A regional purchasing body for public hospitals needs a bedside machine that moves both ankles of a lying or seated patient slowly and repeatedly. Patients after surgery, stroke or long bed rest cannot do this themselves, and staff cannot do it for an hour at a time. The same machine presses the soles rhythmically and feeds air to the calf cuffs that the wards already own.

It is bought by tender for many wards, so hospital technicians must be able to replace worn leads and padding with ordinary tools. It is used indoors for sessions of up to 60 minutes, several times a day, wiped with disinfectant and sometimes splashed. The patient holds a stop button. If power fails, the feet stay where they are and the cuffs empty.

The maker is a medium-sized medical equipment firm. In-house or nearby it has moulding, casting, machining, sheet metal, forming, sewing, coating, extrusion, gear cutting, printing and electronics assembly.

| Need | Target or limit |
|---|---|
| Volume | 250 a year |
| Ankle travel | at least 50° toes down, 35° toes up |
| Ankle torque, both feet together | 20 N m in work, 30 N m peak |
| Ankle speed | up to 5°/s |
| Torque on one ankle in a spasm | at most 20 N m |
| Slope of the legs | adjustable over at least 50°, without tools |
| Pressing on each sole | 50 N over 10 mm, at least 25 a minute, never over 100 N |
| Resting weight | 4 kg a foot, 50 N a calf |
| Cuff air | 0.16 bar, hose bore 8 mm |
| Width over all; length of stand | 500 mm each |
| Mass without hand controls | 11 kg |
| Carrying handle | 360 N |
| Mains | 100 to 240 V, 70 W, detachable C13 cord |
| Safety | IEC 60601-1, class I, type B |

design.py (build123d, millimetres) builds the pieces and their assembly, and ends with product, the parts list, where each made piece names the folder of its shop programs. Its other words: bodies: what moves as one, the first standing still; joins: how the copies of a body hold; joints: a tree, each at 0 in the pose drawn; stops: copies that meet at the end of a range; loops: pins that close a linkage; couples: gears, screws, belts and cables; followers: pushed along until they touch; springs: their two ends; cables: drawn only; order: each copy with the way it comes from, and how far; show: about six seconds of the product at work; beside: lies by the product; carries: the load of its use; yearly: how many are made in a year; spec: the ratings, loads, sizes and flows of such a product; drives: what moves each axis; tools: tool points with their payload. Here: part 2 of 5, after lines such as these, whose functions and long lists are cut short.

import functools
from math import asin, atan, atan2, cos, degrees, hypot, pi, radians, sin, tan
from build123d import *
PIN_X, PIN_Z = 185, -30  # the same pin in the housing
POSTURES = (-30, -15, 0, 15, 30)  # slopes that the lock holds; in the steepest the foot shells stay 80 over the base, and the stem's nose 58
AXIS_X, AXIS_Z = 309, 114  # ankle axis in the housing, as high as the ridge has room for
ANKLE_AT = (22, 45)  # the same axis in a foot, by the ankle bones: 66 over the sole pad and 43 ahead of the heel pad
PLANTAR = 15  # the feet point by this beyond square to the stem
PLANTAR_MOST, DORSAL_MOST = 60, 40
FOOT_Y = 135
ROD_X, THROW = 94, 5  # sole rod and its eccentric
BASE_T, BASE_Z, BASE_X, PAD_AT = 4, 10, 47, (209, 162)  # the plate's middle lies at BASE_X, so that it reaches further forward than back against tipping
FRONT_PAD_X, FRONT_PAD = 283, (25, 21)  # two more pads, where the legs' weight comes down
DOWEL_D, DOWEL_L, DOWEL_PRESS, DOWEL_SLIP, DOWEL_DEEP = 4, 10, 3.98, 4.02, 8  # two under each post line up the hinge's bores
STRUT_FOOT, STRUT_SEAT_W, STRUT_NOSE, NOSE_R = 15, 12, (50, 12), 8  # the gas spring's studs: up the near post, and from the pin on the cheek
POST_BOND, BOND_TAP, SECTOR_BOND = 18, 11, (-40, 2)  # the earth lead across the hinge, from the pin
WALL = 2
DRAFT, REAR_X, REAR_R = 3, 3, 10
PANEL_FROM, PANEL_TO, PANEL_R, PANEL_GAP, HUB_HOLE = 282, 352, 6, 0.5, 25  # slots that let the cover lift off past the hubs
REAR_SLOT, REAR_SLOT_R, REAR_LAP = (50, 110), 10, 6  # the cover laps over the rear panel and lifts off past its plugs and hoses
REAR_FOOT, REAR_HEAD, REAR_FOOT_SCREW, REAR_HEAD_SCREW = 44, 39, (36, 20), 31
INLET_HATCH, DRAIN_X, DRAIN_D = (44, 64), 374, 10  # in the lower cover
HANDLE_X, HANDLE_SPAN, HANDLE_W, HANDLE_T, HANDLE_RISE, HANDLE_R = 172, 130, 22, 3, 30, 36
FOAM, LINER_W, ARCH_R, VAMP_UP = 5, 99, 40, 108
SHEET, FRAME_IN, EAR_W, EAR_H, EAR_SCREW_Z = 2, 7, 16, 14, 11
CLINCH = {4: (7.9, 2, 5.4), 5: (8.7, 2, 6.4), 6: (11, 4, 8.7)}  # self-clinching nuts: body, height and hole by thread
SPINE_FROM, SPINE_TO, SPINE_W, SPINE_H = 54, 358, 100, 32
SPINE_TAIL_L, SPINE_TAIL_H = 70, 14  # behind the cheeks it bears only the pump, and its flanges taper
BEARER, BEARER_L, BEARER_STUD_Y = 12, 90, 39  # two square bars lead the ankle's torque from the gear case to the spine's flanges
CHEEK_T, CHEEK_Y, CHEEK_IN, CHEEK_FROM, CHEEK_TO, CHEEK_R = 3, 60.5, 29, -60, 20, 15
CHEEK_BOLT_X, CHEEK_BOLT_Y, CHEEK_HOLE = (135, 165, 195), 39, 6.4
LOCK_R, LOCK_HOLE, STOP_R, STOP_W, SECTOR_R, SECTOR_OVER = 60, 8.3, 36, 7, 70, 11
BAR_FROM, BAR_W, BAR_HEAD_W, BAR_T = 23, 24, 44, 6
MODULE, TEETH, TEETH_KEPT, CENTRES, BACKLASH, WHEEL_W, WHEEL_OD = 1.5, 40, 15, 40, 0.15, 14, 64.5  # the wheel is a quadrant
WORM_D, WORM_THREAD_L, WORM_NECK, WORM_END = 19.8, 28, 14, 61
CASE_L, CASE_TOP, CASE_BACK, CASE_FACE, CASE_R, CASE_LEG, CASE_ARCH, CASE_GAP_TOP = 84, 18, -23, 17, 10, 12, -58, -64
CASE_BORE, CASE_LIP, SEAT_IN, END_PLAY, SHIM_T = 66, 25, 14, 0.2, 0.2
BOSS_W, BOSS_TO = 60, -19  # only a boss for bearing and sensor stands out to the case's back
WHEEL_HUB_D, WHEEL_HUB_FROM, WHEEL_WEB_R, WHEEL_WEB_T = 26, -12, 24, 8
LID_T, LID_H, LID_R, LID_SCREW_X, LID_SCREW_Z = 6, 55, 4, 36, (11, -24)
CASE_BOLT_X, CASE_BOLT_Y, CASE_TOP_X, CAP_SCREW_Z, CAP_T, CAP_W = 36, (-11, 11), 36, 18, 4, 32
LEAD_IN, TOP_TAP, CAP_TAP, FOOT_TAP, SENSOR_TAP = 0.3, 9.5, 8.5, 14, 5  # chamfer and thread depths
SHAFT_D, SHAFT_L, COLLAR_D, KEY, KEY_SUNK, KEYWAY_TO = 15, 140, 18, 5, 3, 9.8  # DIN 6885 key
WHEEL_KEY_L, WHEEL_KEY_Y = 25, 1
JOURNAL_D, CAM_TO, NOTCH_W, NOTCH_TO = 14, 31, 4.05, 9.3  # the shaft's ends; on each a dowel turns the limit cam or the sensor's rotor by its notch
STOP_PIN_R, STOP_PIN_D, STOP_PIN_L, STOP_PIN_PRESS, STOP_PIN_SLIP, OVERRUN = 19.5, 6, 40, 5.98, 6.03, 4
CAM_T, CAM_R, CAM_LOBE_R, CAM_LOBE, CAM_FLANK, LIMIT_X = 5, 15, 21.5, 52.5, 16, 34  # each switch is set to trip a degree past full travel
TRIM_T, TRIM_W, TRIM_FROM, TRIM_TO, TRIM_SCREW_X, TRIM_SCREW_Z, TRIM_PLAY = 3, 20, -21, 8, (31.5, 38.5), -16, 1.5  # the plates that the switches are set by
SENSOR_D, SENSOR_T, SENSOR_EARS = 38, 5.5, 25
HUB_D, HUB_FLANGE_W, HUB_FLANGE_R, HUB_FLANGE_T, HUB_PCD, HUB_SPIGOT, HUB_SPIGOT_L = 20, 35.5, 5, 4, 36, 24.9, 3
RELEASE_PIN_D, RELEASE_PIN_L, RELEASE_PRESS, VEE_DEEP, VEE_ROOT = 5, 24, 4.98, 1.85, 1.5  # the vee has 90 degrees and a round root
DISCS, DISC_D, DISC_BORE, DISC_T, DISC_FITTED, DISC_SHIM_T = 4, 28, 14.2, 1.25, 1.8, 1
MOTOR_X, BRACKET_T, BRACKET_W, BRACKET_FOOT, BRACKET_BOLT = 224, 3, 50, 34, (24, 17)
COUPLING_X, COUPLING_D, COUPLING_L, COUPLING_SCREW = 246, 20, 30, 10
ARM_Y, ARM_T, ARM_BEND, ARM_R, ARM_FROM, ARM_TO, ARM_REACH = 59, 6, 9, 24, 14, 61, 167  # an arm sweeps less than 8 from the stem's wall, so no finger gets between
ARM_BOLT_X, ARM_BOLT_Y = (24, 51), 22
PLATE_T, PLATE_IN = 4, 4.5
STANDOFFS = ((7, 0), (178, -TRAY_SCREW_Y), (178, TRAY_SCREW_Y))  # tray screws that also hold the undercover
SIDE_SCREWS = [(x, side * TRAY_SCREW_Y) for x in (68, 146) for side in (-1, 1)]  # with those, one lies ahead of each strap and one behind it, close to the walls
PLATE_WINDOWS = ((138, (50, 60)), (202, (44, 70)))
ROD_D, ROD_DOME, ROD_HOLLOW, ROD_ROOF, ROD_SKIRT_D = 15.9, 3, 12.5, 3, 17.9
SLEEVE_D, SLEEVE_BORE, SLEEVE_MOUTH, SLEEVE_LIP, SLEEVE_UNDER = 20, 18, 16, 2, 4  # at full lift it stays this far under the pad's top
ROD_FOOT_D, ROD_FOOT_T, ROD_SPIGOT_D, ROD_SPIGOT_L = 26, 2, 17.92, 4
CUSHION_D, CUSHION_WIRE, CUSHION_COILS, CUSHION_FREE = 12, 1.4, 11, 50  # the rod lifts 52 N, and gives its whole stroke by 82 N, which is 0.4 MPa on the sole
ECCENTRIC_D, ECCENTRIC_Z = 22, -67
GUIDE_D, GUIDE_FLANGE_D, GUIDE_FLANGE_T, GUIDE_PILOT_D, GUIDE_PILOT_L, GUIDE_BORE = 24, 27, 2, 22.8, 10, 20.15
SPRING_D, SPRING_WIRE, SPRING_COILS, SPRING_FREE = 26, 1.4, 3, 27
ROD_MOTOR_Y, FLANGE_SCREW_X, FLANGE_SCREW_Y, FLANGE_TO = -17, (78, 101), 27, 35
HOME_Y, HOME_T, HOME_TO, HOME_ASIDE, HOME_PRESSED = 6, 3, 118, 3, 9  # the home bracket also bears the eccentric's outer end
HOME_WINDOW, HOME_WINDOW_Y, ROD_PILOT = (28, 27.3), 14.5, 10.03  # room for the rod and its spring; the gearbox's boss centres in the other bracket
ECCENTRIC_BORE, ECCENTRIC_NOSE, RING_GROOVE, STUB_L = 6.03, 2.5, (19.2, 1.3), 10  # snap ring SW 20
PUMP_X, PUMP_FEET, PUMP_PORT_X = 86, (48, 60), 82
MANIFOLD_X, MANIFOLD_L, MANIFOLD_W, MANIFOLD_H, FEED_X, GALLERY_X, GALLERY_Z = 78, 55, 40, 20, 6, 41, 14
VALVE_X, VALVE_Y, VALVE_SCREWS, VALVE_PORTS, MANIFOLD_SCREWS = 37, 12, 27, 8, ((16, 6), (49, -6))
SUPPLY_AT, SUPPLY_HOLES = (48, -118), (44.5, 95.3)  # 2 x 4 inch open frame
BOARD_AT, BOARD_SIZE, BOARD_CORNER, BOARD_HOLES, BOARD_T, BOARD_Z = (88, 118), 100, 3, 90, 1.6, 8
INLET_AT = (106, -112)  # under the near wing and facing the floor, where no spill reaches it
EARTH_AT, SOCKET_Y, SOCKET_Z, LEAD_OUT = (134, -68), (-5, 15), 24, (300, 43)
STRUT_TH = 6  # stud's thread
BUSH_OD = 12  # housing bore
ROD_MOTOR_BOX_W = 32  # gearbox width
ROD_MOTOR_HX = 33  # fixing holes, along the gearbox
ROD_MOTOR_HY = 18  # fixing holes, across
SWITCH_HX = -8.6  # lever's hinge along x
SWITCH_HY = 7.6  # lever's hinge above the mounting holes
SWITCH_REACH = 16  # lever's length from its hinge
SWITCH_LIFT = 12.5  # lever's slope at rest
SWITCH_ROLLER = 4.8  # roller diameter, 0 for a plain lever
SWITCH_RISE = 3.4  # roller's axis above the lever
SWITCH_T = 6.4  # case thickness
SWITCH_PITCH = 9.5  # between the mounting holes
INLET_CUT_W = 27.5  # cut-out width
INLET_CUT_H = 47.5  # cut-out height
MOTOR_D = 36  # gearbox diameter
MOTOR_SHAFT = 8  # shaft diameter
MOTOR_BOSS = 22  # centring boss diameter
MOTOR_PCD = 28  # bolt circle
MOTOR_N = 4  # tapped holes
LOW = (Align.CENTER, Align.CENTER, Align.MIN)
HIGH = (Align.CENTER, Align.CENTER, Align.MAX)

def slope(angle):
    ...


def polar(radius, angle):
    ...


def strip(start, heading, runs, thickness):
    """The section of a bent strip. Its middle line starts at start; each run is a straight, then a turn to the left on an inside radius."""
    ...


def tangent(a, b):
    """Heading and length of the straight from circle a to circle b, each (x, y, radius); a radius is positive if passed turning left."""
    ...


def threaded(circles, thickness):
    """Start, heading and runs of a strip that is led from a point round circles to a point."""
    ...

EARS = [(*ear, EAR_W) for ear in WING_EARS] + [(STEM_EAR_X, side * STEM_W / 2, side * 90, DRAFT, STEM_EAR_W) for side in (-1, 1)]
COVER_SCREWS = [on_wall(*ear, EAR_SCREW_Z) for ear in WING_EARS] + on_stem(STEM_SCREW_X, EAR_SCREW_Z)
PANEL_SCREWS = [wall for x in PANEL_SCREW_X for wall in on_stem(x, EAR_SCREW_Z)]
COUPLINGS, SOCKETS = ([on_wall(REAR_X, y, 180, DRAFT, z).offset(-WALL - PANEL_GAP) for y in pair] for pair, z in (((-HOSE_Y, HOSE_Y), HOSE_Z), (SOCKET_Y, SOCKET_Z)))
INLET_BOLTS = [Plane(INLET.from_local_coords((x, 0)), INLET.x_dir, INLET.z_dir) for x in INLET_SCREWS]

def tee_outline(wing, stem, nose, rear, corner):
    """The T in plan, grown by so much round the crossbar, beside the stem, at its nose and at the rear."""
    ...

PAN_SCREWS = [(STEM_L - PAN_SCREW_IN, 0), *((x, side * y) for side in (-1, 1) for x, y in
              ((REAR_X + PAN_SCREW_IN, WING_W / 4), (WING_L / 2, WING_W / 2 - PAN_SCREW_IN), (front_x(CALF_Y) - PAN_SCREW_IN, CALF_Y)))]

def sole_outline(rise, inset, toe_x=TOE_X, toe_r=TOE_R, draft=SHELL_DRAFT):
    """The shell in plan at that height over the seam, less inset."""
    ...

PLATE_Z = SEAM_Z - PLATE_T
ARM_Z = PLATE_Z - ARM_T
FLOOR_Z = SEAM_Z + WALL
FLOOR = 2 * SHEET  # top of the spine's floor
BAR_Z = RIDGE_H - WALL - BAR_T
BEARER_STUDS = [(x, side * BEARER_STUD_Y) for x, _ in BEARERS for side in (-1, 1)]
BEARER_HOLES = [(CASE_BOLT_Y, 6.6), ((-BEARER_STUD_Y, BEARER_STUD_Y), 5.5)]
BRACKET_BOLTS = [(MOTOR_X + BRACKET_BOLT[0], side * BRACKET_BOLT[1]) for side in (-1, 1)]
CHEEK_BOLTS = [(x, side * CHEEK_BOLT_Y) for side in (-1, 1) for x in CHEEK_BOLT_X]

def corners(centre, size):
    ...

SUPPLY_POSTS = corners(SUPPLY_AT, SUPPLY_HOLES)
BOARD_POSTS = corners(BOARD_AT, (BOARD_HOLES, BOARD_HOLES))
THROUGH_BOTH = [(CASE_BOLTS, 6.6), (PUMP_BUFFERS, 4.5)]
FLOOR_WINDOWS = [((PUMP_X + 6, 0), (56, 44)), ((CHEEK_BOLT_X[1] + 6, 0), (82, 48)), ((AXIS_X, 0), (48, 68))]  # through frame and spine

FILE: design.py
REAR_FOOT_SCREWS = [(REAR_FOOT_SCREW[0], side * REAR_FOOT_SCREW[1]) for side in (-1, 1)]
INLET_HOLES = [(wall.origin.X, wall.origin.Y) for wall in INLET_BOLTS]
EAR_SCREWS = COVER_SCREWS + PANEL_SCREWS
FRAME_DRILLED = [(SUPPLY_POSTS + BOARD_POSTS, 4.2), (PAN_SCREWS, CLINCH[4][2]), (BRACKET_BOLTS, CLINCH[5][2]), ([EARTH_AT], 4)]  # for what is pressed in
SPINE_DRILLED = [(CHEEK_BOLTS, CLINCH[6][2]), (BEARER_STUDS, 5)]


def ear_shape(draft):
    """An ear's section, outward from the frame's edge; it leans in as the cover's wall does."""
    outside = 2 * SHEET
    flat = FRAME_IN - WALL - outside * (slope(draft) + 1 / cos(radians(draft)))
    return (-FRAME_IN, SHEET / 2), 0, [(flat, 90 + draft, SHEET), (EAR_H, 0, 0)]


def frame_plan():
    with BuildSketch() as plan:
        add(tee_outline(-FRAME_IN, -FRAME_IN, -FRAME_IN, -FRAME_IN, REAR_R))
        for places, diameter in (*THROUGH_BOTH, (CHEEK_BOLTS, 6.6), (REAR_FOOT_SCREWS, 4.5), (INLET_HOLES, 3.4), *FRAME_DRILLED):
            with Locations(*places):
                Circle(diameter / 2, mode=Mode.SUBTRACT)
        for at, size in (*FLOOR_WINDOWS, (BOARD_AT, (76, 76)), (SUPPLY_AT, (32, 80)), ((INLET_AT[0] + 2, INLET_AT[1] - 56), (48, 44)), ((DRAIN_X - 1, 0), (26, 64))):
            with Locations(at):
                RectangleRounded(*size, 10, mode=Mode.SUBTRACT)
        with Locations(INLET_AT):
            RectangleRounded(INLET_CUT_W + 0.5, INLET_CUT_H + 0.8, 1.6, mode=Mode.SUBTRACT)  # IEC 60320 C14 inlet
    return plan.sketch


def make_frame_plate():
    with BuildPart() as frame:
        extrude(frame_plan(), amount=SHEET)
        for x, y, facing, draft, width in EARS:
            with BuildSketch(Plane((x, y, 0), x_dir=polar(1, facing), z_dir=polar(1, facing - 90))):
                add(strip(*ear_shape(draft), SHEET))
            extrude(amount=width / 2, both=True)
        with Locations(*EAR_SCREWS):
            Cylinder(CLINCH[4][2] / 2, WALL + SHEET + 1, align=HIGH, mode=Mode.SUBTRACT)
    return frame.part


SPINE = ((-(SPINE_W - SHEET) / 2, SPINE_H), -90, [(SPINE_H - 2 * SHEET, 90, SHEET), (SPINE_W - 4 * SHEET, 90, SHEET), (SPINE_H - 2 * SHEET, 0, 0)])


def make_spine():
    with BuildPart() as spine:
        with BuildSketch(Plane.YZ.offset(SPINE_FROM)):
            add(strip(*SPINE, SHEET))
        extrude(amount=SPINE_TO - SPINE_FROM)
        with BuildSketch(Plane.XZ):
            Polygon((SPINE_FROM, SPINE_TAIL_H), (SPINE_FROM + SPINE_TAIL_L, SPINE_H), (SPINE_FROM, SPINE_H), align=None)
        extrude(amount=SPINE_W, both=True, mode=Mode.SUBTRACT)
        fillet(spine.edges().filter_by(Axis.Y).group_by(Axis.Z)[-1], SPINE_H / 3)
        for places, diameter in (*THROUGH_BOTH, (BRACKET_BOLTS, 5.5), *SPINE_DRILLED):
            with Locations(*places):
                Hole(diameter / 2)
        with BuildSketch():
            for at, size in FLOOR_WINDOWS:
                with Locations(at):
                    RectangleRounded(*size, 10)
        extrude(amount=SHEET, mode=Mode.SUBTRACT)
    return spine.part


def make_bearer():
    """Lies across the spine under two legs of the gear case, and is held down beside each flange."""
    with BuildPart() as bearer:
        Box(BEARER, BEARER_L, BEARER, align=LOW)
        for places, diameter in BEARER_HOLES:
            with Locations(*[(0, y) for y in places]):
                Hole(diameter / 2)
    return bearer.part


def rear_panel_shape():
    """Foot on the frame, wall just behind the cover's, and head under the handle bar, in x and z."""
    bend = 1.5 * SHEET
    heights = SHEET * 1.5 + bend, BAR_Z - SHEET / 2 - bend
    bends = [(REAR_X + z * slope(DRAFT) + (WALL + PANEL_GAP + SHEET / 2 + bend) / cos(radians(DRAFT)), z, -bend) for z in heights]
    return threaded([(REAR_FOOT, heights[0] - bend, 0), *bends, (REAR_HEAD, heights[1] + bend, 0)], SHEET)


REAR_NUTS = [*((x, y, FLOOR) for x, y in REAR_FOOT_SCREWS), (REAR_HEAD_SCREW, 0, BAR_Z)]


def make_rear_panel():
    """Carries the hose couplings and the sockets, so that nothing hangs on the upper cover."""
    with BuildPart() as wall:
        with BuildSketch(Plane.XZ):
            add(strip(*rear_panel_shape(), SHEET))
        extrude(amount=REAR_SLOT[0] / 2 + REAR_LAP, both=True)
        fillet([e for e in wall.edges().filter_by(Axis.Z) if e.center().X > REAR_HEAD - 1], 4)
        for places, diameter in ((COUPLINGS, 10.2), (SOCKETS, 12.2), (REAR_NUTS, CLINCH[4][2])):
            with Locations(*places):
                Cylinder(diameter / 2, SHEET, align=HIGH, mode=Mode.SUBTRACT)
    return wall.part


def cheek_shape(side):
    """Flange and web in y and z, about the posture pin."""
    return (side * CHEEK_IN, -PIN_Z - CHEEK_T / 2), 90 - 90 * side, [(CHEEK_Y - CHEEK_IN - 2 * CHEEK_T, -90 * side, CHEEK_T), (SECTOR_R - PIN_Z, 0, 0)]


def below_pin(radius, posture):
    """Where the lock post's holes lie on the sector when the stem has that slope."""
    return polar(radius, posture - 90)


STOP_SHORT = degrees(0.2 / STOP_R)  # the slot's ends stand 0.3 clear of the stop screw, so that the plunger finds the last holes


def cheek(side, sector):
    top, shoulder = -PIN_Z + 1, -PIN_Z - 6 * CHEEK_T
    with BuildPart() as part:
        with BuildSketch(Plane.YZ):
            add(strip(*cheek_shape(side), CHEEK_T))
        extrude(amount=2 * SECTOR_R, both=True)
        with BuildSketch(Plane.XZ) as web:
            with BuildLine():
                if sector:
                    rim = CenterArc((0, 0), SECTOR_R, POSTURES[0] - SECTOR_OVER - 90, POSTURES[-1] - POSTURES[0] + 2 * SECTOR_OVER)
                    Polyline(rim @ 1, (CHEEK_TO, shoulder), (CHEEK_TO, top))
                else:
                    under, _ = tangent((0, 0, CHEEK_R), (*STRUT_NOSE, NOSE_R))
                    over, _ = tangent((*STRUT_NOSE, NOSE_R), (CHEEK_TO, shoulder + CHEEK_T, 0))
                    rim = CenterArc((0, 0), CHEEK_R, -110, under + 20)
                    nose = CenterArc(STRUT_NOSE, NOSE_R, under - 90, (over - under) % 360)
                    Line(rim @ 1, nose @ 0)
                    Polyline(nose @ 1, (CHEEK_TO, shoulder + CHEEK_T), (CHEEK_TO, top))
                Polyline((CHEEK_TO, top), (CHEEK_FROM, top), (CHEEK_FROM, shoulder), rim @ 0)
            make_face()
            if sector:
                fillet([v for v in web.vertices() if v.Y < -STOP_R], 6)
                with Locations(*[below_pin(LOCK_R, posture) for posture in POSTURES]):
                    Circle(LOCK_HOLE / 2, mode=Mode.SUBTRACT)
                SlotArc(Edge.make_circle(STOP_R, start_angle=POSTURES[0] + STOP_SHORT - 90, end_angle=POSTURES[-1] - STOP_SHORT - 90), STOP_W, mode=Mode.SUBTRACT)
                with Locations(SECTOR_BOND):
                    Circle(4.5 / 2, mode=Mode.SUBTRACT)
            else:
                with Locations(STRUT_NOSE):
                    Circle((STRUT_TH + 0.5) / 2, mode=Mode.SUBTRACT)
            Circle(BUSH_OD / 2, mode=Mode.SUBTRACT)
        extrude(amount=2 * CHEEK_Y, both=True, mode=Mode.INTERSECT)
        with Locations(*[(x - PIN_X, side * CHEEK_BOLT_Y) for x in CHEEK_BOLT_X]):
            Hole(CHEEK_HOLE / 2)
    return part.part


def make_cheek():
    return cheek(-1, False)


def make_sector():
    return cheek(1, True)


BAR_SCREWS = [(AXIS_X - CASE_TOP_X, 0), (AXIS_X + CASE_TOP_X, 0), (REAR_HEAD_SCREW, 0), *((MANIFOLD_X + x, y) for x, y in MANIFOLD_SCREWS)]


def make_handle_bar():
    """Its head closes the gear case from above."""
    with BuildPart() as bar:
        with BuildSketch() as plan:
            with Locations((AXIS_X, 0)):
                Rectangle(AXIS_X - BAR_FROM, BAR_W, align=(Align.MAX, Align.CENTER))
                Rectangle(CASE_L, BAR_HEAD_W)
            fillet(plan.vertices(), 4)
        extrude(amount=BAR_T)
        with Locations((HANDLE_X, 0), (HANDLE_X + HANDLE_SPAN, 0)):
            Hole(6 / 2)
        with Locations(*[(x, y, BAR_T) for x, y in BAR_SCREWS]):
            CounterSinkHole(4.5 / 2, 9 / 2, counter_sink_angle=90)
    return bar.part


# ---------------------------------------------------------------- Ankle drive
MAIN_BEARING, WORM_BEARING = (15, 28, 7, 19.2), (10, 26, 8, 16)  # 6902 and 7000: bore, outside, width, inner ring
HELIX = degrees(asin(MODULE / WORM_D))
LEAD = pi * MODULE / cos(radians(HELIX))
WHEEL_D = TEETH * LEAD / pi
SEAT_OUT = SEAT_IN + MAIN_BEARING[2]
CASE_FOOT = FLOOR + BEARER - AXIS_Z
LID_FACE = CASE_FACE + LID_T
LID_SCREWS = [(side * LID_SCREW_X, z) for side in (-1, 1) for z in LID_SCREW_Z]
MAIN_SEAT, WORM_BORE = MAIN_BEARING[1] - 0.01, WORM_BEARING[1] + 0.01  # M7, and H7 where the caps push the rings home
WORM_AT = 180 - PLANTAR  # the worm's side of the wheel, from the keyway
QUADRANT_AT, QUADRANT = 180 - (PLANTAR_MOST - DORSAL_MOST) / 2, TEETH_KEPT * 360 / TEETH  # its middle, which is over the worm at mid travel, and its span
THREAD_PHASE = ((WORM_AT - QUADRANT_AT) % (360 / TEETH)) * TEETH / 360 * LEAD
STOP_AT = (QUADRANT + PLANTAR_MOST + DORSAL_MOST) / 2 + OVERRUN + degrees(asin(STOP_PIN_D / 2 / STOP_PIN_R))
STOP_PINS = [(at.X, at.Y) for at in (polar(STOP_PIN_R, side * STOP_AT - 90) for side in (-1, 1))]  # the quadrant's flanks meet them just past full travel


def across(y):
    """A plane of the case at that y, with the case's x and z; its normal is -y."""
    return Plane.XZ.offset(-y)


def case_outline():
    with BuildSketch() as outline:
        with Locations((0, (CASE_TOP + CASE_FOOT) / 2)):
            Rectangle(CASE_L, CASE_TOP - CASE_FOOT)
        with Locations((0, CASE_ARCH - CASE_L / 2)):
            RectangleRounded(CASE_L - 2 * CASE_LEG, CASE_L, CASE_R, mode=Mode.SUBTRACT)
    return outline.sketch


def leg_gap():
    """Parts each leg in two, in y and z; it runs out below the foot."""
    wide = 2 * (CASE_FACE - CASE_LEG)
    with BuildSketch() as gap:
        with Locations((0, (CASE_GAP_TOP + CASE_FOOT - wide) / 2)):
            SlotOverall(CASE_GAP_TOP - CASE_FOOT + wide, wide, rotation=90)
    return gap.sketch


def boss_outline():
    with BuildSketch() as outline:
        with Locations((0, (CASE_TOP + BOSS_TO) / 2)):
            Rectangle(BOSS_W, CASE_TOP - BOSS_TO)
        fillet(outline.vertices().group_by(Axis.Y)[0], CASE_R)
    return outline.sketch


def make_gear_case():
    with BuildPart() as case:
        with BuildSketch(across(CASE_FACE)):
            add(case_outline())
        extrude(amount=2 * CASE_FACE)
        with BuildSketch(across(-CASE_FACE)):
            add(boss_outline())
        extrude(amount=-CASE_BACK - CASE_FACE)
        with Locations(across(CASE_FACE)):
            for diameter, y in ((CASE_BORE, -SEAT_IN), (MAIN_SEAT, -SEAT_OUT), (CASE_LIP, CASE_BACK)):
                Cylinder(diameter / 2, CASE_FACE - y, align=LOW, mode=Mode.SUBTRACT)
            with Locations(*LID_SCREWS):
                Cylinder(4 / 2, TOP_TAP, align=LOW, mode=Mode.SUBTRACT)
            with Locations(*STOP_PINS):
                Hole(STOP_PIN_PRESS / 2)
        with Locations(Plane.YZ), Locations((0, -CENTRES)):
            Cylinder(WORM_BORE / 2, CASE_L, mode=Mode.SUBTRACT)
        mouths = [e for e in case.edges().filter_by(GeomType.CIRCLE) if
                  (e.radius, round(abs(e.arc_center.Y))) in ((CASE_BORE / 2, CASE_FACE), (MAIN_SEAT / 2, SEAT_IN)) or abs(e.arc_center.X) > CASE_L / 2 - 1]
        chamfer(mouths, LEAD_IN)
        with BuildSketch(Plane.YZ):
            add(leg_gap())
        extrude(amount=CASE_L, both=True, mode=Mode.SUBTRACT)
        for side in (-1, 1):
            with Locations(*[Plane((side * CASE_L / 2, 0, z - CENTRES), z_dir=(side, 0, 0)) for z in (-CAP_SCREW_Z, CAP_SCREW_Z)]):
                Cylinder(4 / 2, CAP_TAP, align=HIGH, mode=Mode.SUBTRACT)
            with Locations((side * CASE_TOP_X, 0, CASE_TOP)):
                Cylinder(4 / 2, TOP_TAP, align=HIGH, mode=Mode.SUBTRACT)
            with Locations(*[(side * CASE_BOLT_X, y, CASE_FOOT) for y in CASE_BOLT_Y]):
                Cylinder(6 / 2, FOOT_TAP, align=LOW, mode=Mode.SUBTRACT)
            with Locations(across(CASE_BACK)), Locations((side * SENSOR_EARS, 0)):
                Cylinder(3 / 2, SENSOR_TAP, align=HIGH, mode=Mode.SUBTRACT)
    return case.part


LIMIT_SCREWS = corners((0, 0), (2 * LIMIT_X, SWITCH_PITCH))
TRIM_SCREWS = [(side * x, TRIM_SCREW_Z) for side in (-1, 1) for x in TRIM_SCREW_X]
SPIGOT_D = CASE_BORE - 0.05


def lid_outline():
    with BuildSketch() as outline:
        with Locations((0, CASE_TOP - LID_H / 2)):
            RectangleRounded(CASE_L, LID_H, LID_R)
    return outline.sketch


def make_case_lid():
    with BuildPart() as lid:
        with BuildSketch(across(LID_FACE)):
            add(lid_outline())
        extrude(amount=LID_T)
        with Locations(across(CASE_FACE)):
            Cylinder(SPIGOT_D / 2, CASE_FACE - SEAT_IN, align=LOW)
        with Locations(across(SEAT_OUT + END_PLAY)):
            Cylinder(MAIN_SEAT / 2, MAIN_BEARING[2] + END_PLAY, align=LOW, mode=Mode.SUBTRACT)
        chamfer(lid.faces().sort_by(Axis.Y)[0].edges(), LEAD_IN)
        split(bisect_by=Plane.XY.offset(CASE_TOP), keep=Keep.BOTTOM)
        with Locations(across(LID_FACE)):
            for places, diameter in (([(0, 0)], CASE_LIP), (STOP_PINS, STOP_PIN_SLIP), (TRIM_SCREWS, 3)):
                with Locations(*places):
                    Hole(diameter / 2)
        with Locations(*[Plane((x, LID_FACE, z), z_dir=(0, 1, 0)) for x, z in LID_SCREWS]):
            CounterSinkHole(4.5 / 2, 9 / 2, counter_sink_angle=90)
    return lid.part


def make_switch_plate():
    """In the case's x and z. Its slot lets a limit switch be set toward the cam."""
    middle = sum(TRIM_SCREW_X) / 2
    with BuildPart() as plate:
        with BuildSketch():
            with Locations((middle, (TRIM_FROM + TRIM_TO) / 2)):
                RectangleRounded(TRIM_W, TRIM_TO - TRIM_FROM, 3)
            with Locations((middle, TRIM_SCREW_Z)):
                SlotCenterToCenter(TRIM_SCREW_X[1] - TRIM_SCREW_X[0] + 2 * TRIM_PLAY, 3.4, mode=Mode.SUBTRACT)
            with Locations(*LIMIT_SCREWS[2:]):
                Circle(2 / 2, mode=Mode.SUBTRACT)
        extrude(amount=TRIM_T)
    return plate.part


def make_bearing_cap():
    with BuildPart() as cap:
        with BuildSketch():
            RectangleRounded(CAP_W, 2 * CAP_SCREW_Z + 14, 10)
            Circle(19 / 2, mode=Mode.SUBTRACT)
            with GridLocations(0, 2 * CAP_SCREW_Z, 1, 2):
                Circle(4.5 / 2, mode=Mode.SUBTRACT)
        extrude(amount=CAP_T)
    return cap.part


WORM_TIP, WORM_ROOT = WORM_D + 2 * MODULE, WORM_D - 2.5 * MODULE
WORM_SHOULDER = CASE_L / 2 - WORM_BEARING[2] - SHIM_T
WORM_SEAT = WORM_BEARING[0] + 0.004  # k5
GROOVE_TIP = LEAD / 2 - 2.5 * MODULE * slope(20)
WORM_FLAT, WORM_FLAT_L = MOTOR_SHAFT / 2 - 1, 12


def make_worm():
    """Bought with its quadrant, hardened and ground. One start, right-handed, about z; the motor's end is at -z."""
    mouth = GROOVE_TIP + (WORM_TIP + 1 - WORM_ROOT) * slope(20)
    with BuildPart(mode=Mode.PRIVATE) as turn:
        with BuildSketch(Plane.XZ):
            Polygon((WORM_ROOT / 2, -GROOVE_TIP / 2), ((WORM_TIP + 1) / 2, -mouth / 2), ((WORM_TIP + 1) / 2, mouth / 2), (WORM_ROOT / 2, GROOVE_TIP / 2), align=None)
        sweep(path=Edge.make_helix(LEAD, LEAD, WORM_D / 2), is_frenet=True)
    with BuildPart() as worm:
        Cylinder(WORM_TIP / 2, WORM_THREAD_L)
        for k in range(-4, 4):
            add(turn.part.moved(Location((0, 0, THREAD_PHASE + k * LEAD))), mode=Mode.SUBTRACT)
        Cylinder(WORM_NECK / 2, 2 * WORM_SHOULDER)
        Cylinder(WORM_SEAT / 2, CASE_L)
        Cylinder(MOTOR_SHAFT / 2, WORM_END, align=HIGH)
        chamfer([e for e in worm.edges().filter_by(GeomType.CIRCLE) if abs(e.center().Z) > CASE_L / 2 - 0.1 and (e.radius > MOTOR_SHAFT / 2 or e.center().Z < -CASE_L / 2 - 1)], 0.5)
        with Locations((WORM_FLAT + MOTOR_SHAFT / 2, 0, -WORM_END)):
            Box(MOTOR_SHAFT, MOTOR_SHAFT, WORM_FLAT_L, align=LOW, mode=Mode.SUBTRACT)
    return worm.part


def keyed_bore():
    with BuildSketch() as bore:
        Circle(SHAFT_D / 2)
        Rectangle(KEYWAY_TO, KEY, align=(Align.MIN, Align.CENTER))
    return bore.sketch


def notched_bore(play):
    with BuildSketch() as bore:
        Circle((JOURNAL_D + play) / 2)
        Rectangle(NOTCH_TO, NOTCH_W + play / 2, align=(Align.MIN, Align.CENTER))
    return bore.sketch


def tooth_gap(z):
    """What the worm's thread sweeps out of the wheel at that place across its face, about the x axis."""
    nearest, farthest = CENTRES - WHEEL_OD / 2 - 0.3, ((WORM_TIP / 2 + 0.25 * MODULE) ** 2 - z**2) ** 0.5

    def flank(out, hand):
        """Where a flank of the thread lies along the worm, at that distance from the worm's axis toward the wheel."""
        return LEAD * atan2(z, out) / (2 * pi) + hand * (LEAD / 4 + BACKLASH / 2 - (hypot(z, out) - WORM_D / 2) * slope(20))

    def contact(out, hand):
        lean = (flank(out - 0.01, hand) - flank(out + 0.01, hand)) / 0.02
        touch = Vector(CENTRES - out, (WHEEL_D / 2 - CENTRES + out) / lean)
        return touch.rotate(Axis.Z, degrees((flank(out, hand) - touch.Y) / (WHEEL_D / 2)))

    falling, rising = ([contact(nearest + (farthest - nearest) * k / 4, hand) for k in range(5)] for hand in (-1, 1))
    roots = [side[-1].normalized() * (CENTRES - farthest - 0.2) for side in (falling, rising)]
    with BuildSketch(Plane.XY.offset(z)) as gap:
        with BuildLine():
            Spline(*falling)
            Polyline(falling[-1], *roots, rising[-1])
            Spline(*rising[::-1])
            Line(rising[0], falling[0])
        make_face()
    return gap.sketch


QUADRANT_FROM = Plane.XZ.rotated((0, 0, QUADRANT_AT - QUADRANT / 2))


def make_worm_wheel():
    """The bronze rim of the bought quadrant: throated, and hobbed to the worm, so that the flanks touch along a line."""
    with BuildPart(mode=Mode.PRIVATE) as gap:
        loft([tooth_gap((WHEEL_W + 1) * k / 4) for k in range(-2, 3)])
    with BuildPart() as wheel:
        with BuildSketch(QUADRANT_FROM):
            with Locations((WHEEL_WEB_R, 0)):
                Rectangle(WHEEL_OD / 2 - WHEEL_WEB_R, WHEEL_W, align=(Align.MIN, Align.CENTER))
            with Locations((CENTRES, 0)):
                Circle(WORM_D / 2 - MODULE, mode=Mode.SUBTRACT)
        revolve(axis=Axis.Z, revolution_arc=QUADRANT)
        with PolarLocations(0, TEETH_KEPT + 1, QUADRANT_AT - QUADRANT / 2, QUADRANT, endpoint=True):
            add(gap.part, mode=Mode.SUBTRACT)
    return wheel.part


def make_wheel_hub():
    """The steel centre of the bought quadrant; its nose touches only the bearing's inner ring."""
    with BuildPart() as hub:
        with BuildSketch(QUADRANT_FROM):
            Rectangle(WHEEL_WEB_R, WHEEL_WEB_T, align=(Align.MIN, Align.CENTER))
        revolve(axis=Axis.Z, revolution_arc=QUADRANT)
        with Locations((0, 0, WHEEL_HUB_FROM)):
            Cylinder(WHEEL_HUB_D / 2, SEAT_IN - 1 - WHEEL_HUB_FROM, align=LOW)
        Cylinder(MAIN_BEARING[3] / 2, SEAT_IN, align=LOW)
        extrude(keyed_bore(), amount=SEAT_IN, both=True, mode=Mode.SUBTRACT)
    return hub.part


HUB_FROM = CAM_TO + 2 * DISC_SHIM_T + DISCS * DISC_FITTED
HUB_FACE = ARM_Y - HUB_FROM
HUB_L = HUB_FACE + HUB_SPIGOT_L
RELEASE_Y = HUB_FROM + HUB_L - VEE_DEEP + RELEASE_PIN_D / 2 / sin(radians(45))
KEY_PLANE = Plane((SHAFT_D / 2 - KEY_SUNK, 0, 0), x_dir=(0, 0, 1), z_dir=(1, 0, 0))
SHAFT_SEAT, SHAFT_END, SEAT_END = SHAFT_D + 0.01, JOURNAL_D - 0.04, SEAT_OUT - 0.5
RELEASE_PINS, CAM_PINS = ([Plane((x, 0, end * z), z_dir=(1, 0, 0)) for end in (-1, 1)] for x, z in ((-RELEASE_PIN_L / 2, RELEASE_Y), (JOURNAL_D / 2 - DOWEL_DEEP, CAM_TO - CAM_T / 2)))


def make_cross_shaft():
    with BuildPart() as shaft:
        Cylinder(SHAFT_END / 2, SHAFT_L)
        chamfer(shaft.edges().filter_by(GeomType.CIRCLE), 0.5)
        Cylinder(SHAFT_SEAT / 2, 2 * SEAT_END)  # k6
        with Locations((0, 0, -SEAT_IN)):
            Cylinder(COLLAR_D / 2, SEAT_IN + WHEEL_HUB_FROM, align=LOW)
        with BuildSketch(KEY_PLANE), Locations((WHEEL_KEY_Y, 0)):
            SlotOverall(WHEEL_KEY_L, KEY)
        extrude(amount=KEY, mode=Mode.SUBTRACT)
        with Locations(*RELEASE_PINS):
            Cylinder(RELEASE_PRESS / 2, RELEASE_PIN_L, align=LOW, mode=Mode.SUBTRACT)
        with Locations(*CAM_PINS):
            Cylinder(DOWEL_PRESS / 2, DOWEL_L, align=LOW, mode=Mode.SUBTRACT)
            Cone(0, DOWEL_PRESS / 2, 0.3 * DOWEL_D, align=HIGH, mode=Mode.SUBTRACT)
    return shaft.part


SPACER_D, SPACER_BORE, SPACER_L = 19, JOURNAL_D + 0.25, CAM_TO - CAM_T - SEAT_OUT


def make_spacer():
    with BuildPart() as spacer:
        Cylinder(SPACER_D / 2, SPACER_L, align=LOW)
        Hole(SPACER_BORE / 2)
    return spacer.part


def make_limit_cam():
    """Its lobe lies beside the quadrant, and meets each lever from the side of its hinge."""
    with BuildPart() as cam:
        with BuildSketch():
            with BuildLine():
                top = CenterArc((0, 0), CAM_LOBE_R, QUADRANT_AT - CAM_LOBE, 2 * CAM_LOBE)
                rest = CenterArc((0, 0), CAM_R, QUADRANT_AT + CAM_LOBE + CAM_FLANK, 360 - 2 * (CAM_LOBE + CAM_FLANK))
                Line(top @ 1, rest @ 0)
                Line(rest @ 1, top @ 0)
            make_face()
            add(notched_bore(0.2), mode=Mode.SUBTRACT)
        extrude(amount=CAM_T)
    return cam.part


def make_hub():
    """Runs greased on the shaft. Its end, with the vee for the release pin, is hardened."""
    with BuildPart() as hub:
        Cylinder(HUB_D / 2, HUB_FACE, align=LOW)
        with BuildSketch(Plane.XY.offset(HUB_FACE)):
            RectangleRounded(HUB_FLANGE_W, HUB_FLANGE_W, HUB_FLANGE_R)
        extrude(amount=-HUB_FLANGE_T)
        with Locations((0, 0, HUB_FACE)):
            Cylinder(HUB_SPIGOT / 2, HUB_SPIGOT_L, align=LOW)
        Hole(JOURNAL_D / 2)
        chamfer([*hub.edges().group_by(Axis.Z)[0], hub.edges().group_by(Axis.Z)[-1].sort_by(SortBy.RADIUS)[-1]], 0.5)
        with BuildSketch(Plane.YZ):
            Polygon((0, HUB_L - VEE_DEEP), (VEE_DEEP, HUB_L), (-VEE_DEEP, HUB_L), align=None)
            with Locations((0, HUB_L - VEE_DEEP + VEE_ROOT / 2 - 0.1)):
                Circle(VEE_ROOT / 2)
        extrude(amount=HUB_SPIGOT, both=True, mode=Mode.SUBTRACT)
        with PolarLocations(HUB_PCD / 2, 4, 45):
            Hole(5 / 2)
    return hub.part


WORM_Z = AXIS_Z - CENTRES
MOTOR_H = WORM_Z - FLOOR
MOTOR_BRACKET = ((BRACKET_FOOT, BRACKET_T / 2), 180, [(BRACKET_FOOT - BRACKET_T - 4, -90, 4), (MOTOR_H + MOTOR_D / 2 + 4 - BRACKET_T - 4, 0, 0)])


def make_motor_bracket():
    with BuildPart() as bracket:
        with BuildSketch(Plane.XZ):
            add(strip(*MOTOR_BRACKET, BRACKET_T))
        extrude(amount=BRACKET_W / 2, both=True)
        fillet(bracket.edges().filter_by(Axis.X).group_by(Axis.Z)[-1], MOTOR_D / 2)
        with Locations(Plane.YZ), Locations((0, MOTOR_H)):
            Hole((MOTOR_BOSS + 0.2) / 2)
            with PolarLocations(MOTOR_PCD / 2, MOTOR_N, 45):
                Hole(3.4 / 2)
        with Locations(*[(x - MOTOR_X, y) for x, y in BRACKET_BOLTS]):
            Hole(5.5 / 2)
    return bracket.part

# ---------------------------------------------------------------- Inside a foot
def arm_shape(side):
    """Upright and leg in y and z, at a foot's height and from the middle of the stem."""
    top = ANKLE_AT[1] + ARM_R + 1
    return (side * (ARM_Y + ARM_T / 2), top), -90, [(top - PLATE_Z - ARM_BEND, 90 * side, ARM_BEND), (ARM_REACH - ARM_Y - ARM_T - ARM_BEND, 0, 0)]


def arm(side):
    knee = PLATE_Z + ARM_BEND + 1
    with BuildPart() as part:
        with BuildSketch(Plane.YZ):
            add(strip(*arm_shape(side), ARM_T))
        extrude(amount=ARM_TO + 1, both=True)
        with BuildSketch(Plane.XZ):
            with BuildLine():
                front, _ = tangent((ARM_TO, knee, 0), (*ANKLE_AT, ARM_R))
                rear, _ = tangent((*ANKLE_AT, ARM_R), (ARM_FROM, knee, 0))
                eye = CenterArc(ANKLE_AT, ARM_R, front - 90, (rear - front) % 360)
                Polyline(eye @ 1, (ARM_FROM, knee), (ARM_FROM, ARM_Z - 1), (ARM_TO, ARM_Z - 1), (ARM_TO, knee), eye @ 0)
            make_face()
            with Locations(ANKLE_AT):
                Circle(round(HUB_SPIGOT) / 2, mode=Mode.SUBTRACT)
                with PolarLocations(HUB_PCD / 2, 4, 45):
                    Circle(5.5 / 2, mode=Mode.SUBTRACT)
        extrude(amount=ARM_REACH + 1, both=True, mode=Mode.INTERSECT)
        with Locations(*[(x, side * FOOT_Y + y) for x, y in ARM_BOLTS]):
            Hole(5 / 2)
    return part.part


ARM_BOLTS = [(x, side * ARM_BOLT_Y) for x in ARM_BOLT_X for side in (-1, 1)]
FLANGE_SCREWS = [(x, side * FLANGE_SCREW_Y) for side in (-1, 1) for x in FLANGE_SCREW_X]
SOLE_SINKS = [(FLANGE_SCREWS, 4.5, 9), (ARM_BOLTS, 5.5, 11.3)]  # ISO 10642


def make_near_arm():
    return arm(-1)


def make_far_arm():
    return arm(1)


def make_sole_plate():
    with BuildPart() as plate:
        with BuildSketch():
            add(sole_outline(0, PLATE_IN))
            for x, size in PLATE_WINDOWS:
                with Locations((x, 0)):
                    RectangleRounded(*size, 10, mode=Mode.SUBTRACT)
        extrude(amount=PLATE_T)
        for places, diameter in ((STANDOFFS, 4.5), (SIDE_SCREWS, 4), ([(ROD_X, 0)], GUIDE_D)):
            with Locations(*places):
                Hole(diameter / 2)
        for places, diameter, mouth in SOLE_SINKS:
            with Locations(*[(x, y, PLATE_T) for x, y in places]):
                CounterSinkHole(diameter / 2, mouth / 2, counter_sink_angle=90)
    return plate.part


# The eccentric's bearing lifts a sleeve. The rod stands in it on a preloaded spring, so a foot can press it flat wherever the motor has stopped.
ROLLER_BEARING = (20, 27, 4, 22.2)  # 6704
ROD_Z = ECCENTRIC_Z + ROLLER_BEARING[1] / 2 - THROW  # under the rod's foot, parked
ROD_TOP, SLEEVE_Z = FLOOR_Z + FOAM, ROD_Z + ROD_FOOT_T
SLEEVE_L = ROD_TOP - SLEEVE_UNDER - 2 * THROW - SLEEVE_Z
SKIRT_Z = SLEEVE_Z + ROD_SPIGOT_L + 2 * THROW
ROD_L, SKIRT_L = ROD_TOP - SKIRT_Z, SLEEVE_Z + SLEEVE_L - SLEEVE_LIP - SKIRT_Z
GUIDE_SEAT, GUIDE_L = GUIDE_D + 0.08, PLATE_T + WALL
SPRING_L, CUSHION_L = PLATE_Z - GUIDE_FLANGE_T - SLEEVE_Z, ROD_TOP - ROD_ROOF - SLEEVE_Z


def make_sole_rod():
    with BuildPart() as rod:
        Cylinder(ROD_SKIRT_D / 2, SKIRT_L, align=LOW)
        Cylinder(ROD_D / 2, ROD_L, align=LOW)
        fillet(rod.edges().sort_by(Axis.Z)[-1], ROD_DOME)
        Cylinder(ROD_HOLLOW / 2, ROD_L - ROD_ROOF, align=LOW, mode=Mode.SUBTRACT)
    return rod.part


def make_rod_sleeve():
    with BuildPart() as sleeve:
        Cylinder(SLEEVE_D / 2, SLEEVE_L, align=LOW)
        chamfer(sleeve.edges().sort_by(Axis.Z)[-1], 0.5)
        Hole(SLEEVE_MOUTH / 2)
        Cylinder(SLEEVE_BORE / 2, SLEEVE_L - SLEEVE_LIP, align=LOW, mode=Mode.SUBTRACT)
    return sleeve.part


def make_rod_foot():
    with BuildPart() as foot:
        Cylinder(ROD_FOOT_D / 2, ROD_FOOT_T, align=LOW)
        with Locations((0, 0, ROD_FOOT_T)):
            Cylinder(ROD_SPIGOT_D / 2, ROD_SPIGOT_L, align=LOW)
        chamfer(foot.edges().sort_by(Axis.Z)[-1], 0.5)
        with Locations((0, 0, ROD_FOOT_T)):
            Cylinder(ROD_HOLLOW / 2, ROD_SPIGOT_L, align=LOW, mode=Mode.SUBTRACT)
    return foot.part


def make_rod_guide():
    """z = 0 is the sole plate's underside."""
    with BuildPart() as guide:
        Cylinder(GUIDE_SEAT / 2, GUIDE_L, align=LOW)
        chamfer(guide.edges().sort_by(Axis.Z)[-1], 0.5)
        Cylinder(GUIDE_FLANGE_D / 2, GUIDE_FLANGE_T, align=HIGH)
        Cylinder(GUIDE_PILOT_D / 2, GUIDE_FLANGE_T + GUIDE_PILOT_L, align=HIGH)
        Hole(GUIDE_BORE / 2)
    return guide.part


def make_rod_spring():
    with BuildPart() as spring:
        Cylinder(SPRING_D / 2, SPRING_L, align=LOW)
        Hole(SPRING_D / 2 - SPRING_WIRE)
    return spring.part


def make_cushion_spring():
    with BuildPart() as spring:
        Cylinder(CUSHION_D / 2, CUSHION_L, align=LOW)
        Hole(CUSHION_D / 2 - CUSHION_WIRE)
    return spring.part


ECCENTRIC_FROM, GRUB_Z = 4.5, 4.5  # along the motor's shaft, and along the eccentric
ROLLER_FROM = -ROLLER_BEARING[2] / 2 - ROD_MOTOR_Y - ECCENTRIC_FROM
ROLLER_TO = ROLLER_FROM + ROLLER_BEARING[2]
ECCENTRIC_L = ROLLER_TO + ECCENTRIC_NOSE
ROLLER_SEAT = ROLLER_BEARING[0] + 0.01
STUB_BEARING, STUB_FLANGE = (6, 10, 3, 7.2), (11.2, 0.6)  # MF106
STUB_SEAT = STUB_BEARING[1] + 0.01  # H7


def make_eccentric():
    """The bearing lies between a collar, which holds the set screw, and a snap ring. One bore takes the motor's shaft and the stub that runs in the home bracket."""
    with BuildPart() as cam:
        with Locations((THROW, 0)):
            Cylinder(ECCENTRIC_D / 2, ROLLER_FROM, align=LOW)
            Cylinder(ROLLER_SEAT / 2, ECCENTRIC_L, align=LOW)
        chamfer([cam.edges().sort_by(Axis.Z)[k] for k in (0, -1)], 0.3)
        with BuildSketch(Plane.XY.offset(ROLLER_TO)), Locations((THROW, 0)):
            Circle(ECCENTRIC_D / 2)
            Circle(RING_GROOVE[0] / 2, mode=Mode.SUBTRACT)
        extrude(amount=RING_GROOVE[1], mode=Mode.SUBTRACT)
        Hole(ECCENTRIC_BORE / 2)
        with Locations(Plane.YZ), Locations((0, GRUB_Z)):
            Cylinder(4 / 2, ECCENTRIC_D, align=LOW, mode=Mode.SUBTRACT)
    return cam.part


HOME_SLOPE = SWITCH_LIFT - HOME_PRESSED
HOME_ROLLER = Vector(SWITCH_HX, SWITCH_HY) + polar(SWITCH_REACH, HOME_SLOPE) + polar(SWITCH_RISE, HOME_SLOPE + 90)
HOME_AT = (round(ROD_X - HOME_ASIDE - HOME_ROLLER.X), ROD_Z - HOME_ROLLER.Y - SWITCH_ROLLER / 2)
HOME_SCREWS = [(HOME_AT[0] + side * SWITCH_PITCH / 2, HOME_AT[1]) for side in (-1, 1)]
ROD_MOTOR_SCREWS = [(ROD_X + x, ECCENTRIC_Z + side * ROD_MOTOR_HY / 2) for x in (8, 8 - ROD_MOTOR_HX) for side in (-1, 1)]


def hanger_shape(side, y, bottom, thickness):
    """A bracket under the sole plate in y and z: its flange points to that side, and y is the leg's face on the other."""
    runs = [(FLANGE_TO - abs(y) - 2 * thickness, 90 * side, thickness), (PLATE_Z - 2 * thickness - bottom, 0, 0)]
    return (side * FLANGE_TO, PLATE_Z - thickness / 2), 90 + 90 * side, runs


ROD_BRACKET = hanger_shape(-1, ROD_MOTOR_Y + SHEET, ECCENTRIC_Z - ROD_MOTOR_BOX_W / 2, SHEET)
HOME_BRACKET = hanger_shape(1, HOME_Y, HOME_AT[1] - 5, HOME_T)
HOME_SWITCH_Y = HOME_Y + HOME_T + SWITCH_T


def hanger(shape, side, thickness, x_from, x_to, holes):
    """Holes are places in the leg, each with a diameter."""
    with BuildPart() as bracket:
        with BuildSketch(Plane.YZ.offset(x_from)):
            add(strip(*shape, thickness))
        extrude(amount=x_to - x_from)
        with Locations(*[(x, side * FLANGE_SCREW_Y) for x in FLANGE_SCREW_X]):
            Hole(CLINCH[4][2] / 2)
        for places, diameter in holes:
            with Locations(Plane.XZ), Locations(*places):
                Hole(diameter / 2)
    return bracket.part


def make_rod_bracket():
    return hanger(ROD_BRACKET, -1, SHEET, ARM_TO + 2, FLANGE_SCREW_X[1] + 7, ((ROD_MOTOR_SCREWS, 3.4), ([(ROD_X, ECCENTRIC_Z)], ROD_PILOT)))


def make_home_bracket():
    """Stands close beside the eccentric, astride the rod: it takes seven tenths of the rod's force, and the switch sits on its outer face."""
    with BuildPart() as bracket:
        add(hanger(HOME_BRACKET, 1, HOME_T, 2 * ROD_X - HOME_TO, HOME_TO, ((HOME_SCREWS, 2), ([(ROD_X, ECCENTRIC_Z)], STUB_SEAT))))
        with BuildSketch(Plane.XZ) as window:
            with Locations((ROD_X, PLATE_Z)):
                Rectangle(*HOME_WINDOW, align=(Align.CENTER, Align.MAX))
            fillet(window.vertices().group_by(Axis.Y)[0], 2)
        extrude(amount=-HOME_WINDOW_Y, mode=Mode.SUBTRACT)
    return bracket.part


# ---------------------------------------------------------------- Air and board
AIRWAY, PORT_DEEP, VALVE_TAP = 3, 5.5, 7
VALVE_HOLES = [(VALVE_X + end * VALVE_SCREWS / 2, side * VALVE_Y) for side in (-1, 1) for end in (-1, 1)]
OUTLET_X = GALLERY_X - VALVE_PORTS
# Each drilling: mouth, way in, length, and whether it starts as an M5 port.
DRILLINGS = [((0, 0, GALLERY_Z), (1, 0, 0), GALLERY_X, True), ((FEED_X, 0, 0), (0, 0, 1), GALLERY_Z, True),
             ((GALLERY_X, MANIFOLD_W / 2, GALLERY_Z), (0, -1, 0), MANIFOLD_W / 2 + VALVE_Y + 1, True),
             *(drilling for y in (-VALVE_Y, VALVE_Y) for drilling in (((0, y, GALLERY_Z), (1, 0, 0), OUTLET_X + 1, True),
               ((OUTLET_X, y, 0), (0, 0, 1), GALLERY_Z, False), ((GALLERY_X, y, 0), (0, 0, 1), GALLERY_Z, False)))]


def make_manifold():
    with BuildPart() as block:
        Box(MANIFOLD_L, MANIFOLD_W, MANIFOLD_H, align=(Align.MIN, Align.CENTER, Align.MIN))
        for at, way, length, port in DRILLINGS:
            with Locations(Plane(at, z_dir=way)):
                radius = (AIRWAY - 0.5 * way[2]) / 2
                Cylinder(radius, length, align=LOW, mode=Mode.SUBTRACT)
                with Locations((0, 0, length)):
                    Cone(radius, 0, 0.6 * radius, align=LOW, mode=Mode.SUBTRACT)
                if port:
                    Cylinder(5 / 2, PORT_DEEP, align=LOW, mode=Mode.SUBTRACT)
        with Locations(*VALVE_HOLES):
            Cylinder(3 / 2, VALVE_TAP, align=LOW, mode=Mode.SUBTRACT)
        with Locations(*[(x, y, MANIFOLD_H) for x, y in MANIFOLD_SCREWS]):
            Cylinder(4 / 2, TOP_TAP, align=HIGH, mode=Mode.SUBTRACT)
    return block.part


def make_main_board():
    with BuildPart() as board:
        with BuildSketch():
            RectangleRounded(BOARD_SIZE, BOARD_SIZE, BOARD_CORNER)
            with GridLocations(BOARD_HOLES, BOARD_HOLES, 2, 2):
                Circle(3.2 / 2, mode=Mode.SUBTRACT)
        extrude(amount=BOARD_T)
    return board.part


# ---------------------------------------------------------------- Bought parts
# Head diameter, head height and key by thread.
BUTTON_HEAD = {3: (5.7, 1.65, 2), 4: (7.6, 2.2, 2.5), 5: (9.5, 2.75, 3), 6: (10.5, 3.3, 4)}
CAP_HEAD = {2: (3.8, 2, 1.5), 3: (5.5, 3, 2.5), 4: (7, 4, 3), 6: (10, 6, 5)}
SUNK_HEAD = {3: (6.72, 1.86, 2), 4: (8.96, 2.48, 2.5), 5: (11.2, 3.1, 3)}


def key_socket(key):
    with BuildSketch() as socket:
        RegularPolygon(key / 2, 6, major_radius=False)
    return socket.sketch


@functools.cache
def make_button_screw(d, length, head=None):
    across_head, high, key = head or BUTTON_HEAD[d]
    with BuildPart() as screw:
        with BuildSketch(Plane.XZ):
            with BuildLine():
                Polyline((0.7 * key, high), (0, high), (0, -length), (0.4 * d, -length), (d / 2, 0.1 * d - length), (d / 2, 0), (across_head / 2, 0), (across_head / 2, 0.15 * high))
                RadiusArc((across_head / 2, 0.15 * high), (0.7 * key, high), -0.7 * across_head)
            make_face()
        revolve(axis=Axis.Z)
        extrude(key_socket(key).moved(Location((0, 0, high))), amount=-0.6 * high, mode=Mode.SUBTRACT)
    return screw.part


@functools.cache
def make_cap_screw(d, length):
    across_head, high, key = CAP_HEAD[d]
    with BuildPart() as screw:
        Cylinder(across_head / 2, high, align=LOW)
        Cylinder(d / 2, length, align=HIGH)
        chamfer([screw.edges().sort_by(Axis.Z)[k] for k in (0, -1)], 0.1 * d)
        extrude(key_socket(key).moved(Location((0, 0, high))), amount=-0.55 * high, mode=Mode.SUBTRACT)
    return screw.part


@functools.cache
def make_sunk_screw(d, length):
    across_head, high, key = SUNK_HEAD[d]
    with BuildPart() as screw:
        Cylinder(d / 2, length, align=HIGH)
        Cone(d / 2, across_head / 2, high, align=HIGH)
        extrude(key_socket(key), amount=-0.7 * high, mode=Mode.SUBTRACT)
    return screw.part


@functools.cache
def make_set_screw(length):
    with BuildPart() as screw:
        Cylinder(4 / 2, length, align=HIGH)
        chamfer(screw.edges().sort_by(Axis.Z)[0], 0.45)
        extrude(key_socket(2), amount=-2, mode=Mode.SUBTRACT)
    return screw.part


@functools.cache
def make_nut(d, flats, high):
    with BuildPart() as nut:
        extrude(key_socket(flats), amount=high)
        Hole(d / 2)
    return nut.part


@functools.cache
def make_ring(outside, bore, high):
    """Washers, bearing rings, sleeves and dowels, standing on z = 0."""
    with BuildPart() as ring:
        Cylinder(outside / 2, high, align=LOW)
        if bore:
            Hole(bore / 2)
    return ring.part


def make_inner_ring(bearing):
    return make_ring(bearing[3], bearing[0], bearing[2])


def make_outer_ring(bearing):
    return make_ring(bearing[1], bearing[3] + 0.6, bearing[2])


def make_flanged_ring():
    with BuildPart() as ring:
        add(make_outer_ring(STUB_BEARING))
        add(make_ring(STUB_FLANGE[0], STUB_BEARING[3] + 0.6, STUB_FLANGE[1]))
    return ring.part


def make_snap_ring():
    with BuildPart() as ring:
        add(make_ring(RING_GROOVE[0] + 3.5, RING_GROOVE[0], RING_GROOVE[1] - 0.1))
        Box(ECCENTRIC_D, 3, 2 * RING_GROOVE[1], align=(Align.MIN, Align.CENTER, Align.CENTER), mode=Mode.SUBTRACT)
    return ring.part


def make_disc_spring():
    """As fitted; its inner edge stands on z = 0."""
    with BuildPart() as disc:
        with BuildSketch(Plane.XZ):
            Polygon((DISC_BORE / 2, 0), (DISC_D / 2, DISC_FITTED - DISC_T), (DISC_D / 2, DISC_FITTED), (DISC_BORE / 2, DISC_T), align=None)
        revolve(axis=Axis.Z)
    return disc.part


def make_thrust_ring(inner):
    """A ring of an angular contact bearing. They part across the balls' line of thrust; the outer ring's thick end is on top."""
    bore, outside, width, middle = WORM_BEARING
    with BuildPart() as ring:
        if inner:
            Cone(middle / 2 + 1.5, middle / 2 - 1.5, width, align=LOW)
            Hole(bore / 2)
        else:
            Cylinder(outside / 2, width, align=LOW)
            Cone(middle / 2 + 1.55, middle / 2 - 1.45, width, align=LOW, mode=Mode.SUBTRACT)
    return ring.part


@functools.cache
def make_clinch_nut(d):
    body, high, shank = CLINCH[d]
    with BuildPart() as nut:
        Cylinder(body / 2, high, align=LOW)
        Cylinder(shank / 2, 0.9, align=HIGH)
        Hole(d / 2)
    return nut.part


@functools.cache
def make_lock_nut(d=4):
    flats, hexagon, collar, high = {4: (7, 3.2, 6.6, 5), 5: (8, 4.7, 7.5, 6.2), 6: (10, 5.2, 9.4, 7)}[d]
    with BuildPart() as nut:
        add(make_nut(d, flats, hexagon))
        Cylinder(collar / 2, high, align=LOW)
        chamfer(nut.edges().sort_by(Axis.Z)[-1], 0.5)
        Hole(d / 2)
    return nut.part


def make_front_pad():
    with BuildPart() as pad:
        Cone(FRONT_PAD[1] / 2, FRONT_PAD[0] / 2, BASE_Z, align=HIGH)
    return pad.part


def make_e_clip():
    with BuildPart() as clip:
        with BuildSketch():
            Circle(16 / 2)
            Circle(8 / 2, mode=Mode.SUBTRACT)
            Rectangle(16, 7, align=(Align.MIN, Align.CENTER), mode=Mode.SUBTRACT)
        extrude(amount=1)
    return clip.part


def make_key(length):
    with BuildPart() as key:
        with BuildSketch():
            SlotOverall(length, KEY)
        extrude(amount=KEY)
    return key.part


def make_tubular_rivet(grip):
    """As set, with its end rolled over inside the tray."""
    with BuildPart() as rivet:
        Cone(9 / 2, 6 / 2, 1.2, align=LOW)
        Cylinder(4 / 2, grip, align=HIGH)
        with Locations((0, 0, -grip)):
            Cylinder(6.5 / 2, 0.6, align=HIGH)
        Hole(3 / 2)
    return rivet.part


def make_wiper_ring():
    """Grommet with a thin lip; z = 0 is the wall's outer face. Its groove grips the edge of cover and panel all round, and its lip is stretched over the hub."""
    with BuildPart() as ring:
        with BuildSketch(Plane.XZ):
            with Locations((HUB_HOLE / 2 + 2, -WALL / 2)):
                Rectangle(3.3, WALL + 2.4, align=(Align.MAX, Align.CENTER))
                Rectangle(1.8, WALL - 0.4, align=(Align.MAX, Align.CENTER), mode=Mode.SUBTRACT)
            with Locations((HUB_D / 2 - 0.5, 0.2)):
                Rectangle(2, 1, align=Align.MIN)
        revolve(axis=Axis.Z)
    return ring.part


def make_coupling():
    with BuildPart() as coupling:
        Cylinder(COUPLING_D / 2, COUPLING_L)
        chamfer(coupling.edges().filter_by(GeomType.CIRCLE), 0.5)
        with Locations((0, 0, -COUPLING_L / 6), (0, 0, COUPLING_L / 6)):
            Cylinder(COUPLING_D / 2, 0.6, mode=Mode.SUBTRACT)
            Cylinder(COUPLING_D / 2 - 2, 0.6)
        Hole(MOTOR_SHAFT / 2)
        with Locations(Plane.YZ), Locations((0, -COUPLING_SCREW), (0, COUPLING_SCREW)):
            Cylinder(4 / 2, COUPLING_D, align=LOW, mode=Mode.SUBTRACT)
    return coupling.part


def make_angle_sensor():
    with BuildPart() as sensor:
        Cylinder(SENSOR_D / 2, SENSOR_T, align=LOW)
        with BuildSketch():
            SlotCenterToCenter(2 * SENSOR_EARS, 10)
        extrude(amount=2)
        with Locations((0, -SENSOR_D / 2, 0)):
            Box(10, 8, SENSOR_T, align=LOW)
        Hole(24.4 / 2)
        with GridLocations(2 * SENSOR_EARS, 0, 2, 1):
            Hole(3.4 / 2)
    return sensor.part


def make_sensor_rotor():
    with BuildPart() as rotor:
        Cylinder(24 / 2, CAM_TO + CASE_BACK, align=LOW)
        Cylinder(MAIN_BEARING[3] / 2, -CASE_BACK - SEAT_OUT, align=HIGH)
        extrude(notched_bore(0), amount=2 * SENSOR_T, both=True, mode=Mode.SUBTRACT)
    return rotor.part


PUMP_HEAD, PUMP_AXIS_Z, PUMP_SPOUT = 42, 25, 12


def make_air_pump():
    """Diaphragm pump on its foot plate: head, motor, outlet on top, inlet at the side."""
    port = PUMP_PORT_X - PUMP_X
    with BuildPart() as pump:
        with BuildSketch():
            RectangleRounded(PUMP_FEET[0] + 14, PUMP_FEET[1] + 12, 6)
            with GridLocations(*PUMP_FEET, 2, 2):
                Circle(4.5 / 2, mode=Mode.SUBTRACT)
        extrude(amount=2)
        with BuildSketch(Plane.YZ):
            with Locations((0, PUMP_AXIS_Z - 1)):
                RectangleRounded(PUMP_HEAD, PUMP_HEAD + 4, 6)
        extrude(amount=-36)
        with Locations(Plane((0, 0, PUMP_AXIS_Z), z_dir=(1, 0, 0))):
            Cylinder(37 / 2, 38, align=LOW)
        with Locations((port, 0, PUMP_AXIS_Z + PUMP_HEAD / 2), Plane((port - 10, PUMP_HEAD / 2, PUMP_AXIS_Z + 10), z_dir=(0, 1, 0))):
            Cylinder(5 / 2, 2 * PUMP_SPOUT)
            Cylinder(2.5 / 2, 2 * PUMP_SPOUT, mode=Mode.SUBTRACT)
    return pump.part


def make_air_filter():
    with BuildPart() as muffler:
        Cylinder(14 / 2, 22, align=LOW)
        fillet(muffler.edges().sort_by(Axis.Z)[-1], 2)
        Cylinder(5 / 2, PUMP_SPOUT, align=LOW, mode=Mode.SUBTRACT)
        Hole(2.5 / 2)
    return muffler.part


def make_air_valve():
    """Three-way valve for a manifold; its ports lie on z = 0."""
    with BuildPart() as valve:
        Box(VALVE_SCREWS + 7, 15, 6, align=LOW)
        Box(19, 15, 30, align=LOW)
        with GridLocations(VALVE_SCREWS, 0, 2, 1):
            Hole(3.2 / 2)
        with GridLocations(VALVE_PORTS, 0, 2, 1):
            Cylinder(2.5 / 2, 5, align=LOW, mode=Mode.SUBTRACT)
        with Locations((0, 0, 4)):
            Box(VALVE_PORTS, 2, 2, mode=Mode.SUBTRACT)
    return valve.part


def make_relief_valve():
    with BuildPart() as valve:
        extrude(key_socket(10), amount=5)
        Cylinder(9 / 2, 16, align=LOW)
        Cylinder(5 / 2, 4.5, align=HIGH)
    return valve.part


HOSE_SPOUT, HOSE_TAIL = 26, 20


def make_hose_coupling():
    """Bulkhead coupling, M10 x 1; z = 0 is the panel's outer face."""
    with BuildPart() as coupling:
        extrude(key_socket(14), amount=4)
        Cylinder(13 / 2, 14, align=LOW)
        Cylinder(8 / 2, HOSE_SPOUT, align=LOW)
        Cylinder(10 / 2, 8, align=HIGH)
        Cylinder(4.8 / 2, HOSE_TAIL, align=HIGH)
        Hole(2.5 / 2)
    return coupling.part


def make_socket():
    """GX12 panel socket; z = 0 is the panel's inner face."""
    with BuildPart() as socket:
        Cylinder(12 / 2, 9.5, align=LOW)
        Cylinder(15 / 2, 2, align=HIGH)
        Cylinder(12 / 2, 6.5, align=HIGH)
        with Locations((0, 0, 1)):
            Cylinder(9.6 / 2, 9.5, align=LOW, mode=Mode.SUBTRACT)
    return socket.part


PLUG_L, PLUG_ELBOW = 24, (0, -20, 18)


def make_plug():
    with BuildPart() as plug:
        with Locations((0, 0, 4.5)):
            Cylinder(15 / 2, 8, align=LOW)
            Cylinder(12 / 2, 5, align=LOW, mode=Mode.SUBTRACT)
        with Locations((0, 0, 9.5)):
            Cylinder(13 / 2, PLUG_L - 9.5, align=LOW)
        with Locations(Plane(PLUG_ELBOW, z_dir=(0, 1, 0))):
            Cylinder(10 / 2, -PLUG_ELBOW[1], align=LOW)
        with Locations((0, 0, 1)):
            Cylinder(9.3 / 2, 9.5, align=LOW)
    return plug.part


STOP_SWITCH_D, STOP_SWITCH_L = 32, 85
